Drone racers want something from their hobby for the desk at work, where a real craft is too large and too sharp. The product is a 3D-printed display miniature of a racing quadcopter. It does not fly and has no electrics. It stands on a desk, and its owner flicks the propellers round with a finger while thinking. A pilot should know the type at arm's length and tell the nose from the tail.

It is sold to adults in a gift box whose inside size is fixed. The maker is a one-person 3D-printing workshop with one desktop machine, a 0.4 mm nozzle that takes one colour at a time, and hand tools. There is no money for moulds or assembly jigs. The miniature needs three colours, and paint takes too much labour.

People pick it up by its centre body, turn it over, and knock whatever sticks out.

| Need | Target or limit |
|---|---|
| Yearly volume | 50 |
| Inside of gift box, propellers at any angle | 115 x 115 x 35 mm |
| Mass | 20 g at most, to stay within the postage band |
| Knock on the tip of anything that sticks out | 2 N, any direction |
| Sideways push at the top of the centre body | 10 N |
| Propellers | turn freely at a flick; stay on upside down |
| Surroundings | indoors, 10 to 40 °C |
| Colours | three, without paint |
| Materials and bought-in parts | under €1 per miniature |

**Design reasoning**

**Four discs in a gift box**

The box decides the size. Four propellers on a square need a side of 0.707 times the motor diagonal plus one propeller diameter. A 100 mm diagonal with 40 mm propellers comes to 111 mm and leaves 2 mm a side for padding. I take a 90 mm diagonal and 36.4 mm propellers: 63.6 + 36.4 = 100 mm, with 7.5 mm a side. Neighbouring discs stay 27 mm apart, so a finger gets in between them.

At 50 a year, even a €1,000 mould would add €20 to each miniature, so every piece but the propellers' shafts is printed. PLA is easy to print, comes in every colour, and softens at nearly 60 °C, which is enough for a 40 °C room. I count on 45 MPa along the printed beads and work to 27 MPa, and to half of that where a load pulls layers apart.

One print for the whole body would save glue, but it would be one colour and its bay would fill with support. I therefore split the craft by colour and by the way each piece wants to lie on the bed: black plates, standoffs, antenna and lens; red propellers, camera and fin; dark blue motors.

The frame is a flat X with a 25 mm square centre. The worst knock is 2 N on a blade tip, 63 mm from the middle, with the centre held in the hand. An arm 7.5 mm wide leaves the centre 14 mm out, so the moment is 2 x 49.3 = 99 N·mm. At 2.5 mm thick that gives 13 MPa; at 1.5 mm it would be 35 MPa, over my limit. Printed flat, the frame has its layers along the arms.

**A propeller that spins and stays on**

Each motor is a solid dummy, 10.4 mm across and 8 mm high, glued over a 4 mm spigot on the frame. The question is what the propeller turns on. A pin printed with the motor would stand upright on the bed, with its layers across the load. Steel pins with push-on clips are strong, but eight bought parts at 15 cents are €1.20, more than the whole allowance. Printer filament is already in the workshop: 1.75 mm round, with no layers to part. A length of it is glued into a bore drilled to 1.8 mm and stands on the spigot, which sets its height.

The hub is drilled to 2.0 mm. Once the propeller is on, a hot cupped tip forms the filament's end into a head 2.4 mm across, over a slotted 0.3 mm shim. When the shim is drawn out, the propeller has 0.3 mm of end play and cannot come off. A glued cap would do the same, but with wet glue next to a running bore.

The propeller weighs about 0.4 g and lies on a boss 3.6 mm across. Friction is roughly 0.004 N x 0.4 x 1.5 mm = 0.002 N·mm, while a 0.1 N flick 15 mm out gives 1.5 N·mm. Plastic on plastic is enough; there is no bought bearing and no drive.

A knock on a blade matters more. The boss is only 0.2 mm high, so the hub tips 5° and lands on the motor before its bore binds at 7°. The worst direction is upward. With the hub's far rim bearing 4.1 mm from the axis and the head's edge at 1.2 mm, 2 N at the tip pulls the head with 2 x 22.3/5.3 = 8.4 N. That is 3.5 MPa of pull and 19 MPa of bending, 23 MPa in all.

The blades are 0.9 mm thick outboard and thicken to 1.7 mm at the root. Where the section is 1.1 mm thick, 9.4 mm from the tip, 2 N gives 19 N·mm over 0.88 mm³, or 21 MPa. They print hub down with light support under the blades, so the layers run along them.

**A bay that lines itself up**

The top plate stands 14.5 mm above the frame on four standoffs, 2.2 mm across. A 10 N push on the plate gives each 2.5 N. Each bends in a double curve over 13.9 mm, so the moment is 2.5 x 6.95 = 17 N·mm and the stress about 19 MPa, without help from the camera's side plates. A full round of 1.8 mm would already reach 30 MPa. Each standoff prints lying on a 0.2 mm flat, so the beads run along it.

Without a jig, four loose standoffs have to find four blind sockets. I raise a 0.6 mm collar round each frame socket and drill it to 2.3 mm. That guides the standoff over 1.9 mm with 0.1 mm of play, so its tip strays 0.1/1.9 x 16.5 = 0.87 mm. The tapered tip and the chamfered socket above catch 0.95 mm. Square to its flat a standoff can stray about 0.1 mm more, so one that leans fully that way needs a nudge. Without the collar the guide would be 1.3 mm long and the tip would stray 1.3 mm, and miss. The standoffs' feet stay dry until the top plate holds them plumb; thin glue then runs down their flats.

**Nose and tail**

A camera tilted up at 45° marks a racer's nose. A 10.6 mm square block on its corner is 15.0 mm high and does not fit a 14.5 mm bay, so I cut its corners off to leave 12.4 mm. Two side plates carry it, each with an upright key 8 mm long. With 0.2 mm of play the tilt is true within 1.4°. The camera hangs 0.3 mm clear of the frame, so only the side plates' shoulders seat there. A black disc makes the lens.

A red fin, 11 mm high, and a mushroom antenna mark the tail. The antenna's 2.2 mm stem would be weak printed upright, so it prints on its side; 2 N at the cap gives 2 x 8.4/1.05 = 16 MPa. The fin prints on its foot, with layers across a sideways knock, but there 2 N gives only about 7 MPa.

**Putting it together**

The lens and side plates go onto the camera, and that group into the frame. The standoffs, top plate, fin and antenna follow, then the motors and shafts. All glue cures before the propellers go on dry, because a creeping drop would lock them. There are no cables. To replace a propeller, the owner or maker snips the head off, drills out the shaft, glues in a new length and heads it over the new propeller.

**Check against the brief**

- Volume: 50 a year, about one a week, needs no mould and no jig; the hours for each are to be timed.
- Box: met, 100 x 100 x 30 mm with the propellers at any angle.
- Mass: about 12 g by estimate, perhaps 15 g; within 20 g either way, and to be weighed.
- 2 N knock: met by calculation, with the shaft worst at 23 MPa as long as its head leaves the full 0.3 mm of play. The glued joints and the hand-formed heads are to be tested.
- 10 N push: met by calculation through the middle of the top plate, at about 19 MPa if the standoffs carry it alone, and 24 MPa in the side plates' tabs if those carry it fore and aft. A push off the middle also twists the bay: 10 mm aft, the worst standoff would take 4.3 N and reach about 33 MPa, over my limit, if the four carried it alone. So that case isn't shown to be met: the side plates' share must be worked out, or the standoffs thickened, before release. That push and the glued sockets are to be tested.
- Propellers: the head holds them upside down. Free turning is to be tested on each, since the head is formed by hand.
- 40 °C: met, but a parked car in summer will soften it.
- Colours: met, three without paint.
- Type, nose and tail: marked by the X frame, camera, fin and antenna, but not yet shown to a pilot at arm's length, which is to be done.
- Cost: not costed, so €1 isn't shown to be kept. Filament shafts, dummy motors and glued joints serve it; the filament, with supports and waste, and the glue are still to be priced.

I accept some weak spots. I estimate that the fin reaches its working limit at about 4 N, and that a blade or its shaft breaks at about 4 N, the antenna at 5 to 6 N and an overhanging arm at about 7 N, so none of them is a handle. Both front propellers have one hand and both rear ones the other, while a flying craft pairs them on the diagonals. A sharp-eyed pilot will notice, so this one I don't accept: it stays open until the two propellers on the craft's left side are swapped, which puts it right.

design.py (build123d, millimetres) builds the pieces and their assembly, and ends with product, the parts list, where each made piece names the folder of its shop programs. Its other words: bodies: what moves as one, the first standing still; joins: how the copies of a body hold; joints: a tree, each at 0 in the pose drawn; order: each copy with the way it comes from, and how far; show: about six seconds of the product at work; set: formed after fitting; yearly: how many are made in a year; spec: the ratings, loads, sizes and flows of such a product.

FILE: design.py
"""Display miniature of a racing quadcopter, printed in PLA and glued.

The nose points to -x. The motors and the camera are dummies; each propeller
spins by finger on a stub of black filament that is fixed in its motor.
"""
import math

from build123d import *


# Fits
GLUE_PLAY = 0.3  # across a printed socket
PUSH_PLAY = 0.2  # across a printed socket that clocks its piece
SNUG_PLAY = 0.05  # across a drilled bore that holds a length of filament upright
POST_PLAY = 0.1  # across a drilled socket that holds a printed standoff upright
RUN_PLAY = 0.25  # across a hub's drilled bore
END_PLAY = 0.3  # lift of a propeller under its shaft's head
LEAD_IN = 0.3  # chamfer on pins, sockets and bed edges
SOCKET_DEPTH = 1.2

# Frame
DIAGONAL = 90
ARM_ANGLE = 45
FRAME_T = 2.5
CENTRE_W = 25
ARM_W = 7.5
PAD_L, PAD_W, PAD_CORNER = 12.6, 12, 2.6
FRAME_CORNER_R = 0.6
SPIGOT_D, SPIGOT_H = 4, 1.2  # centres a motor, and its shaft stands on it
COLLAR_D, COLLAR_H = 4.2, 0.6

# Standoffs
BAY_H = 14.5
POST_D = 2.2
POST_FLAT = 0.2  # depth of the inboard flat that it lies on to be printed
POST_FOOT, POST_HEAD = 2.5, 1.4  # its lengths in the frame and in the top plate
DRILL_POINT = 118  # its foot seats in the cone that the drill leaves
VENT_D = 1.2  # under that cone, for the drill's tip and spare glue
POST_TIP = 0.5  # chamfer that finds the top plate's socket
POST_PITCH_X, POST_PITCH_Y = 15.6, 16.4  # the right-hand pair mirrors the left

# Top plate
TOP_L, TOP_W, TOP_WAIST, TOP_T = 23.4, 26.8, 18.2, 2  # the width is over the corners before they are rounded
TOP_X = -0.9  # it overhangs the camera
TOP_CORNER_R = 1.3
FIN_SEAT_DEPTH = 0.8

# Fin: x from its nose, z from the top plate's face
FIN_X = -9.8
FIN_L, FIN_W, FIN_H = 17, 5.4, 11
FIN_NOSE_H = 0.5
FIN_RAMP = [(4.1, 1.8), (8.3, 5), (11.5, 8.7)]
FIN_PEAK_FROM, FIN_PEAK_TO = 13.7, 15
FIN_BACK = (15.5, 6.6)
FIN_STEP, FIN_STEP_R, FIN_HEEL_H = (16.2, 3), 1.5, 1.8  # the back ends on a rounded heel
FIN_CREST_T, FIN_BLADE_T = 0.9, 1.3
FIN_FLARE_H, FIN_FLARE_R = 4.4, 6
FIN_CORNER_R, FIN_EDGE_R = 0.5, 0.4

# Antenna
ANTENNA_X = 9.3
ANTENNA_H = 9.6
STEM_D = 2.2
STEM_FOOT_D, STEM_FLARE_H, STEM_FLARE_R = 3, 1.2, 2.2  # root fillet
CAP_D, CAP_T, CAP_EDGE_R = 4.7, 1.8, 0.8
TENON_T = 1.6  # goes through the top plate; its ends lie flush beside the stem

# Camera: a square block, tilted up, with its four corners cut off
CAMERA_X = -11.1
CAMERA_TILT = 45
CAMERA_SIDE, CAMERA_W = 10.6, 9
CAMERA_L, CAMERA_H = 11, 12.4
CAMERA_GAP = 0.3  # above the frame, so that only the side plates seat there
LENS_D, LENS_PROUD = 4, 0.4
LENS_OFFSET = 0.4  # up the face from the block's axis

# Camera side plates
CHEEK_X = -9.8
CHEEK_W, CHEEK_T = 4.6, 1.6
TAB_W, TAB_L = 2.4, 1
KEY_L, KEY_W, KEY_H = 8, 1.2, 1  # sets the camera's tilt and keeps both plates parallel

# Motors and shafts
MOTOR_D, MOTOR_H, MOTOR_RIM = 10.4, 8, 0.6
BOSS_D, BOSS_H = 3.6, 0.2  # a hub turns on it; pressed on a blade, it tips onto the motor before its bore binds
SHAFT_D = 1.75  # standard printer filament
HEAD_D, HEAD_H, HEAD_TIP = 2.4, 1.5, 0.6

# Propellers
PROP_D = 36.4
BLADES = 3
HUB_D, HUB_T = 8.8, 2.3
HUB_RIM_Z, HUB_DOME_H = 0.7, 1.8  # the dome rises from the hub's widest line, and is cut flat at HUB_T
BLADE_ROOT_R = 2.5
# The blades thicken downward toward their roots
BLADE_SECTIONS = [  # chord, thickness, pitch angle and height of its middle, evenly spaced from root to tip
    (2.6, 1.7, 6, 1.1),
    (4.0, 1.5, 20, 1.3),
    (4.8, 1.1, 27, 1.5),
    (5.0, 0.9, 27, 1.5),
    (4.6, 0.9, 26, 1.5),
    (3.7, 0.9, 24, 1.5),
]
BLADE_TIP_R, BLADE_BLEND_R = 0.4, 0.8
REST_ANGLE = {"rear right": 30, "front right": 99, "front left": 68, "rear left": 4}

# Sizes and places that follow
MOTOR_BORE = SHAFT_D + SNUG_PLAY
HUB_BORE = SHAFT_D + RUN_PLAY
MOTOR_XY = DIAGONAL / 2 * math.cos(math.radians(ARM_ANGLE))
MOTOR_AT = {
    "rear right": (MOTOR_XY, MOTOR_XY),
    "front right": (-MOTOR_XY, MOTOR_XY),
    "front left": (-MOTOR_XY, -MOTOR_XY),
    "rear left": (MOTOR_XY, -MOTOR_XY),
}
POST_AT = [(sx * POST_PITCH_X / 2, sy * POST_PITCH_Y / 2) for sx in (-1, 1) for sy in (-1, 1)]
POST_Z = FRAME_T + COLLAR_H - POST_FOOT
POST_BORE = POST_D + POST_PLAY
POINT_SLOPE = 1 / math.tan(math.radians(DRILL_POINT / 2))
POST_BORE_DEPTH = POST_FOOT - (POST_PLAY / 2 + LEAD_IN) * POINT_SLOPE
SHAFT_Z = FRAME_T + SPIGOT_H
HUB_Z = FRAME_T + MOTOR_H + BOSS_H
SHANK_L = HUB_Z + HUB_T + END_PLAY - SHAFT_Z
TOP_Z = FRAME_T + BAY_H
DECK_Z = TOP_Z + TOP_T
TENON_X = (TENON_T - STEM_D) / 2  # from the stem's axis: flush with its front, which leaves a wall behind the slot
KEY_Z = CAMERA_GAP + CAMERA_H / 2
CAMERA_Z = FRAME_T + KEY_Z
CHEEK_Y = (CAMERA_W + CHEEK_T) / 2

ON_BASE = (Align.CENTER, Align.CENTER, Align.MIN)
UNDER_TOP = (Align.CENTER, Align.CENTER, Align.MAX)


def slot_cutter(length, width, depth):
    """A square-cornered socket that goes down from z = 0, with a lead-in at its mouth."""
    with BuildPart() as cutter:
        with BuildSketch() as mouth:
            Rectangle(length + 2 * LEAD_IN, width + 2 * LEAD_IN)
        extrude(mouth.sketch, amount=-LEAD_IN, taper=45)
        Box(length, width, depth, align=UNDER_TOP)
    return cutter.part


def make_frame():
    tab_slot = slot_cutter(TAB_W + GLUE_PLAY, CHEEK_T + GLUE_PLAY, SOCKET_DEPTH)
    with BuildSketch() as pad:
        Rectangle(PAD_L, PAD_W)
        chamfer(pad.vertices(), PAD_CORNER)
    with BuildPart() as frame:
        with BuildSketch() as outline:
            Rectangle(CENTRE_W, CENTRE_W)
            Rectangle(DIAGONAL, ARM_W, rotation=ARM_ANGLE)
            Rectangle(DIAGONAL, ARM_W, rotation=-ARM_ANGLE)
            with PolarLocations(DIAGONAL / 2, 4, start_angle=ARM_ANGLE):
                add(pad.sketch)
            fillet(outline.vertices(), FRAME_CORNER_R)
        extrude(amount=FRAME_T)
        chamfer(frame.edges().group_by(Axis.Z)[0], LEAD_IN)

        # Motor spigots
        with Locations(*[(x, y, FRAME_T) for x, y in MOTOR_AT.values()]):
            Cylinder(SPIGOT_D / 2, SPIGOT_H, align=ON_BASE)
        chamfer(frame.edges().group_by(Axis.Z)[-1], LEAD_IN)

        # Collars, and deep, snug sockets that hold the standoffs upright
        with Locations(*[(x, y, FRAME_T) for x, y in POST_AT]):
            Cone(COLLAR_D / 2, POST_BORE / 2 + 2 * LEAD_IN, COLLAR_H, align=ON_BASE)
        with Locations(*[(x, y, FRAME_T + COLLAR_H) for x, y in POST_AT]):
            CounterSinkHole(POST_BORE / 2, POST_BORE / 2 + LEAD_IN, POST_BORE_DEPTH, counter_sink_angle=90)
        with Locations(*[(x, y, FRAME_T + COLLAR_H - POST_BORE_DEPTH) for x, y in POST_AT]):
            Cone(0, POST_BORE / 2, POST_BORE / 2 * POINT_SLOPE, align=UNDER_TOP, mode=Mode.SUBTRACT)
            Hole(VENT_D / 2)

        # Slots for the camera side plates, whose mouths notch the front collars
        with Locations((CHEEK_X, CHEEK_Y, FRAME_T), (CHEEK_X, -CHEEK_Y, FRAME_T)):
            add(tab_slot, mode=Mode.SUBTRACT)
            Box(TAB_W + GLUE_PLAY + 2 * LEAD_IN, CHEEK_T + GLUE_PLAY + 2 * LEAD_IN, COLLAR_H, align=ON_BASE, mode=Mode.SUBTRACT)
    return frame.part


def make_standoff():
    """It seats at the bottom of both its sockets, which sets the bay's height; the end with the longer taper is the top."""
    with BuildPart() as standoff:
        Cylinder(POST_D / 2, TOP_Z + POST_HEAD - POST_Z, align=ON_BASE)
        chamfer(standoff.edges().sort_by(Axis.Z)[0], LEAD_IN)
        chamfer(standoff.edges().sort_by(Axis.Z)[-1], POST_TIP)
        split(bisect_by=Plane.XZ.offset(POST_D / 2 - POST_FLAT), keep=Keep.BOTTOM)
    return standoff.part


def make_top_plate():
    front, rear = TOP_X - TOP_L / 2, TOP_X + TOP_L / 2
    socket_r = (POST_D + GLUE_PLAY) / 2
    tab_slot = slot_cutter(TAB_W + GLUE_PLAY, CHEEK_T + GLUE_PLAY, SOCKET_DEPTH)
    with BuildPart() as plate:
        with BuildSketch() as outline:
            with BuildLine():
                for side in (-1, 1):
                    ThreePointArc((front, side * TOP_W / 2), (TOP_X, side * TOP_WAIST / 2), (rear, side * TOP_W / 2))
                for x in (front, rear):
                    Line((x, -TOP_W / 2), (x, TOP_W / 2))
            make_face()
            fillet(outline.vertices(), TOP_CORNER_R)
        extrude(amount=TOP_T)

        # Seat for the fin's foot
        with BuildSketch(Plane.XY.offset(TOP_T)):
            with Locations((FIN_X + FIN_L / 2, 0)):
                RectangleRounded(FIN_L + GLUE_PLAY, FIN_W + GLUE_PLAY, FIN_CORNER_R)
        extrude(amount=-FIN_SEAT_DEPTH, mode=Mode.SUBTRACT)

        # Closed slot for the antenna's tenon
        with Locations((ANTENNA_X + TENON_X, 0)):
            Box(TENON_T + PUSH_PLAY, CAP_D + PUSH_PLAY, TOP_T, align=ON_BASE, mode=Mode.SUBTRACT)

        # Blind sockets below, for the standoffs and the camera side plates
        with Locations(*POST_AT):
            Cylinder(socket_r, POST_HEAD, align=ON_BASE, mode=Mode.SUBTRACT)
            Cone(socket_r + LEAD_IN, socket_r, LEAD_IN, align=ON_BASE, mode=Mode.SUBTRACT)
        with Locations(*[Location((CHEEK_X, y, 0), (180, 0, 0)) for y in (CHEEK_Y, -CHEEK_Y)]):
            add(tab_slot, mode=Mode.SUBTRACT)
    return plate.part


def make_fin():
    with BuildPart() as fin:
        # Side outline: a hollow ramp to a blunt peak, and a steep back that ends on a heel
        with BuildSketch(Plane.XZ):
            with BuildLine():
                Polyline((FIN_L, FIN_HEEL_H), (FIN_L, -FIN_SEAT_DEPTH), (0, -FIN_SEAT_DEPTH), (0, FIN_NOSE_H))
                Spline((0, FIN_NOSE_H), *FIN_RAMP, (FIN_PEAK_FROM, FIN_H))
                Line((FIN_PEAK_FROM, FIN_H), (FIN_PEAK_TO, FIN_H))
                ThreePointArc((FIN_PEAK_TO, FIN_H), FIN_BACK, FIN_STEP)
                RadiusArc(FIN_STEP, (FIN_L, FIN_HEEL_H), FIN_STEP_R)
            make_face()
        extrude(amount=FIN_W, both=True)

        # Section: a thin blade that flares out into the foot
        with BuildSketch(Plane.YZ):
            with BuildLine():
                Polyline((0, -FIN_SEAT_DEPTH), (FIN_W / 2, -FIN_SEAT_DEPTH), (FIN_W / 2, FIN_NOSE_H))
                RadiusArc((FIN_W / 2, FIN_NOSE_H), (FIN_BLADE_T / 2, FIN_FLARE_H), FIN_FLARE_R)
                Polyline((FIN_BLADE_T / 2, FIN_FLARE_H), (FIN_CREST_T / 2, FIN_H), (0, FIN_H))
                mirror(about=Plane.YZ)
            make_face()
        extrude(amount=FIN_L, mode=Mode.INTERSECT)

        # Round corners of the foot
        with BuildSketch(Plane.XY.offset(-FIN_SEAT_DEPTH)):
            RectangleRounded(FIN_L, FIN_W, FIN_CORNER_R, align=(Align.MIN, Align.CENTER))
        extrude(amount=FIN_H + FIN_SEAT_DEPTH, mode=Mode.INTERSECT)
        chamfer(fin.edges().group_by(Axis.Z)[0], LEAD_IN)

        # Blends where the ramp and the back meet the flanks
        rising = fin.edges().filter_by(lambda e: e.bounding_box().size.Z > FIN_BLADE_T and e.center().Z > FIN_HEEL_H)
        fillet(rising.filter_by(lambda e: abs(e.center().Y) > FIN_CREST_T / 4), FIN_EDGE_R)
    return fin.part


def make_antenna():
    """The tenon is as wide as the cap, so that both lie on the bed when it is printed on its side."""
    with BuildPart() as antenna:
        # Stem, flared into its foot, which stands on the top plate
        with BuildSketch(Plane.XZ):
            with BuildLine():
                Polyline((STEM_D / 2, STEM_FLARE_H), (STEM_D / 2, ANTENNA_H), (0, ANTENNA_H), (0, 0), (STEM_FOOT_D / 2, 0))
                RadiusArc((STEM_FOOT_D / 2, 0), (STEM_D / 2, STEM_FLARE_H), STEM_FLARE_R)
            make_face()
        revolve(axis=Axis.Z)
        with Locations((0, 0, ANTENNA_H - CAP_T)):
            Cylinder(CAP_D / 2, CAP_T, align=ON_BASE)
        fillet(antenna.edges().filter_by(GeomType.CIRCLE).group_by(SortBy.RADIUS)[-1], CAP_EDGE_R)
        with Locations((TENON_X, 0, -TOP_T)):
            Box(TENON_T, CAP_D, TOP_T, align=ON_BASE)
        chamfer(antenna.edges().group_by(Axis.Z)[0], LEAD_IN)
    return antenna.part


def make_camera():
    """The lens looks along +z."""
    keyway = slot_cutter(KEY_W + PUSH_PLAY, KEY_L + PUSH_PLAY, SOCKET_DEPTH)
    with BuildPart() as camera:
        with BuildSketch(Plane.XZ):
            Rectangle(CAMERA_SIDE, CAMERA_SIDE)
            Rectangle(CAMERA_L, CAMERA_H, rotation=CAMERA_TILT - 90, mode=Mode.INTERSECT)
        extrude(amount=CAMERA_W / 2, both=True)
        chamfer(camera.edges().filter_by(lambda e: abs(e.center().Y) > CAMERA_W / 4), LEAD_IN)
        with Locations((LENS_OFFSET, 0, CAMERA_SIDE / 2)):
            Hole((LENS_D + GLUE_PLAY) / 2, SOCKET_DEPTH)

        # Keyways for the side plates; they stand upright once the camera is tilted
        with Locations(Location((0, 0, 0), (0, 90 - CAMERA_TILT, 0))):
            with Locations(*[Location((CHEEK_X - CAMERA_X, side * CAMERA_W / 2, 0), (-90 * side, 0, 0)) for side in (-1, 1)]):
                add(keyway, mode=Mode.SUBTRACT)
    return camera.part


def make_lens():
    with BuildPart() as lens:
        Cylinder(LENS_D / 2, SOCKET_DEPTH + LENS_PROUD, align=ON_BASE)
        fillet(lens.edges().sort_by(Axis.Z)[-1], LEAD_IN)
        chamfer(lens.edges().sort_by(Axis.Z)[0], LEAD_IN)
    return lens.part


def make_side_plate():
    """It lies on its outer face; y runs up from the frame. Left and right are alike."""
    with BuildPart() as cheek:
        with BuildSketch() as outline:
            with Locations((0, BAY_H / 2)):
                Rectangle(CHEEK_W, BAY_H)
                Rectangle(TAB_W, BAY_H + 2 * TAB_L)
            tips = outline.vertices().group_by(Axis.Y)
            chamfer(tips[0] + tips[-1], LEAD_IN)
        extrude(amount=CHEEK_T)
        with Locations((0, KEY_Z, CHEEK_T)):
            Box(KEY_W, KEY_L, KEY_H, align=ON_BASE)
        chamfer(cheek.edges().group_by(Axis.Z)[-1], LEAD_IN)
    return cheek.part


def make_motor():
    """A solid dummy that holds its shaft, with a low boss for the propeller to turn on."""
    socket_r, bore_r = (SPIGOT_D + GLUE_PLAY) / 2, MOTOR_BORE / 2
    with BuildPart() as motor:
        # The roof of the spigot's socket slopes at 45 degrees, to be printed without support
        with BuildSketch(Plane.XZ) as half:
            Polygon(
                (socket_r, 0), (MOTOR_D / 2, 0), (MOTOR_D / 2, MOTOR_H), (BOSS_D / 2, MOTOR_H),
                (BOSS_D / 2, MOTOR_H + BOSS_H), (bore_r, MOTOR_H + BOSS_H),
                (bore_r, SPIGOT_H + socket_r - bore_r), (socket_r, SPIGOT_H),
                align=None,
            )
            chamfer(half.vertices().group_by(Axis.Y)[0], LEAD_IN)
            chamfer(half.vertices().group_by(Axis.Y)[-1].sort_by(Axis.X)[0], LEAD_IN)
            fillet(half.vertices().group_by(Axis.X)[-1].sort_by(Axis.Y)[-1], MOTOR_RIM)
        revolve(axis=Axis.Z)
    return motor.part


def make_shaft():
    """A length of filament; its head is formed with a hot tip once the propeller is on."""
    with BuildPart() as shaft:
        Cylinder(SHAFT_D / 2, SHANK_L, align=ON_BASE)
        with Locations((0, 0, SHANK_L)):
            Cylinder(HEAD_D / 2, HEAD_H, align=ON_BASE)
        chamfer(shaft.edges().sort_by(Axis.Z)[-1], HEAD_TIP)
    return shaft.part


def make_propeller_ccw():
    """Its raised edges lead when it turns anticlockwise, seen from above."""
    step = (PROP_D / 2 - BLADE_ROOT_R) / (len(BLADE_SECTIONS) - 1)
    with BuildPart() as blade:
        for k, (chord, thickness, pitch, height) in enumerate(BLADE_SECTIONS):
            with BuildSketch(Plane.YZ.offset(BLADE_ROOT_R + k * step)):
                with Locations((0, height)):
                    SlotOverall(chord, thickness, rotation=pitch)
        loft()
        fillet(blade.faces().sort_by(Axis.X)[-1].edges(), BLADE_TIP_R)
    with BuildPart() as propeller:
        # Domed hub, with the blades blended into it
        with BuildSketch(Plane.XZ):
            with Locations((0, HUB_RIM_Z)):
                Ellipse(HUB_D / 2, HUB_DOME_H)
            split(bisect_by=Plane.YZ, keep=Keep.BOTTOM)
        revolve(axis=Axis.Z)
        with PolarLocations(0, BLADES):
            add(blade.part)
        fillet(propeller.edges(Select.NEW), BLADE_BLEND_R)

        # Flat faces for the motor's boss and the shaft's head, and the bore with its lead-in
        split(bisect_by=Plane.XY)
        with Locations((0, 0, HUB_T)):
            Cylinder(HUB_D / 2, HUB_DOME_H, align=ON_BASE, mode=Mode.SUBTRACT)
        with Locations(Location((0, 0, 0), (180, 0, 0))):
            CounterSinkHole(HUB_BORE / 2, HUB_BORE / 2 + LEAD_IN, counter_sink_angle=90)
    return propeller.part


def make_propeller_cw():
    other_hand = make_propeller_ccw()
    with BuildPart() as propeller:
        mirror(other_hand, about=Plane.XZ)
    return propeller.part


def rotor_place(corner):
    return Location((*MOTOR_AT[corner], HUB_Z), (0, 0, REST_ANGLE[corner]))


if __name__ == "__main__":
    standoff, side_plate, motor, shaft = make_standoff(), make_side_plate(), make_motor(), make_shaft()
    propeller_ccw, propeller_cw = make_propeller_ccw(), make_propeller_cw()
    camera_place = Location((CAMERA_X, 0, CAMERA_Z), (0, CAMERA_TILT - 90, 0))
    cheek_place = Location((CHEEK_X, CHEEK_Y + CHEEK_T / 2, FRAME_T), (90, 0, 0))
    other_cheek_place = Location((CHEEK_X, -CHEEK_Y - CHEEK_T / 2, FRAME_T), (90, 180, 0))
    assembly = Compound(children=[
        Location((0, 0, 0)) * make_frame(),  # Frame-1
        *[Location((x, y, POST_Z), (0, 0, 0 if y > 0 else 180)) * standoff for x, y in POST_AT],  # Standoff
        cheek_place * side_plate,  # Side plate-1
        other_cheek_place * side_plate,  # Side plate-2
        camera_place * make_camera(),  # Camera-1
        camera_place * Location((LENS_OFFSET, 0, CAMERA_SIDE / 2 - SOCKET_DEPTH)) * make_lens(),  # Lens-1
        Location((0, 0, TOP_Z)) * make_top_plate(),  # Top plate-1
        Location((FIN_X, 0, DECK_Z)) * make_fin(),  # Fin-1
        Location((ANTENNA_X, 0, DECK_Z)) * make_antenna(),  # Antenna-1
        *[Location((x, y, FRAME_T)) * motor for x, y in MOTOR_AT.values()],  # Motor
        *[Location((x, y, SHAFT_Z)) * shaft for x, y in MOTOR_AT.values()],  # Shaft
        rotor_place("rear right") * propeller_ccw,  # Propeller CCW-1
        rotor_place("front right") * propeller_cw,  # Propeller CW-1
        rotor_place("front left") * propeller_cw,  # Propeller CW-2
        rotor_place("rear left") * propeller_ccw,  # Propeller CCW-2
    ])

BLACK, RED, BLUE = "#1c1a1a plastic", "#f04a32 plastic", "#151b48 plastic"
PRINTED = {
    "Frame": BLACK, "Standoff": BLACK, "Side plate": BLACK, "Top plate": BLACK, "Antenna": BLACK, "Lens": BLACK,
    "Motor": BLUE, "Camera": RED, "Fin": RED, "Propeller CCW": RED, "Propeller CW": RED,
}
# Both front propellers have one hand and both rear ones the other, unlike a craft that flies
PROPELLERS = dict(zip(MOTOR_AT, ["Propeller CCW-1", "Propeller CW-1", "Propeller CW-2", "Propeller CCW-2"]))
FOUR = range(1, 5)
UP = [0, 0, 1]


def spin(turns):
    """Every propeller, the way its pitch leads."""
    return {corner: 360 * turns * (1 if "CCW" in copy else -1) for corner, copy in PROPELLERS.items()}


# The model has no supply, board, cable or drive: its bay is empty and a finger turns the propellers.
# It is picked up by its centre: blades, antenna, fin and arms are too slim for a hand's full force.
product = {
    "name": "Mini quadcopter display model",
    "yearly": 50,
    "pieces": {
        **{name: {"folder": name.lower().replace(" ", "_"), "material": "PLA", "finish": finish} for name, finish in PRINTED.items()},
        "Shaft": {"folder": "shaft", "material": "PLA", "finish": BLACK, "set": True},
    },
    "bodies": {
        "airframe": ["Frame-1"],
        **{f"{corner} rotor": [copy] for corner, copy in PROPELLERS.items()},
    },
    "joins": [
        *[[f"Motor-{n}", "Frame-1", "glue"] for n in FOUR],
        *[[f"Shaft-{n}", f"Motor-{n}", "glue"] for n in FOUR],
        *[[f"Standoff-{n}", plate, "glue"] for n in FOUR for plate in ("Frame-1", "Top plate-1")],
        *[[f"Side plate-{n}", other, "glue"] for n in (1, 2) for other in ("Frame-1", "Camera-1", "Top plate-1")],
        ["Lens-1", "Camera-1", "glue"],
        ["Fin-1", "Top plate-1", "glue"],
        ["Antenna-1", "Top plate-1", "glue"],
    ],
    "joints": [
        {"name": corner, "type": "hinge", "on": "airframe", "moves": f"{corner} rotor", "at": [x, y, HUB_Z], "axis": UP}
        for corner, (x, y) in MOTOR_AT.items()
    ],
    "order": [
        {"put": ["Frame-1"]},
        {"group": "camera", "steps": [
            {"put": ["Camera-1"]},
            {"put": ["Lens-1"], "from": [-math.cos(math.radians(CAMERA_TILT)), 0, math.sin(math.radians(CAMERA_TILT))], "travel": 6},
            {"put": ["Side plate-1"], "from": [0, 1, 0], "travel": 6},
            {"put": ["Side plate-2"], "from": [0, -1, 0], "travel": 6},
        ]},
        {"put": ["@camera"], "from": UP, "travel": 20},
        # The standoffs' feet stay dry until the top plate holds them plumb; glue is then wicked down their flats
        {"put": [f"Standoff-{n}" for n in FOUR], "from": UP, "travel": 20},
        {"put": ["Top plate-1"], "from": UP, "travel": 10},
        {"put": ["Fin-1"], "from": UP, "travel": 10},
        {"put": ["Antenna-1"], "from": UP, "travel": 15},
        {"put": [f"Motor-{n}" for n in FOUR], "from": UP, "travel": 10},
        {"put": [f"Shaft-{n}" for n in FOUR], "from": UP, "travel": 15},
        # All glue has cured before the propellers go on, dry; the shafts' heads are then formed over a shim of END_PLAY
        {"put": list(PROPELLERS.values()), "from": UP, "travel": 10},
    ],
    "show": [
        {"move": spin(1), "seconds": 2},
        {"move": spin(5), "seconds": 4, "steady": True},
    ],
    "spec": {"grams": 12, "size": [100, 100, 30]},
}
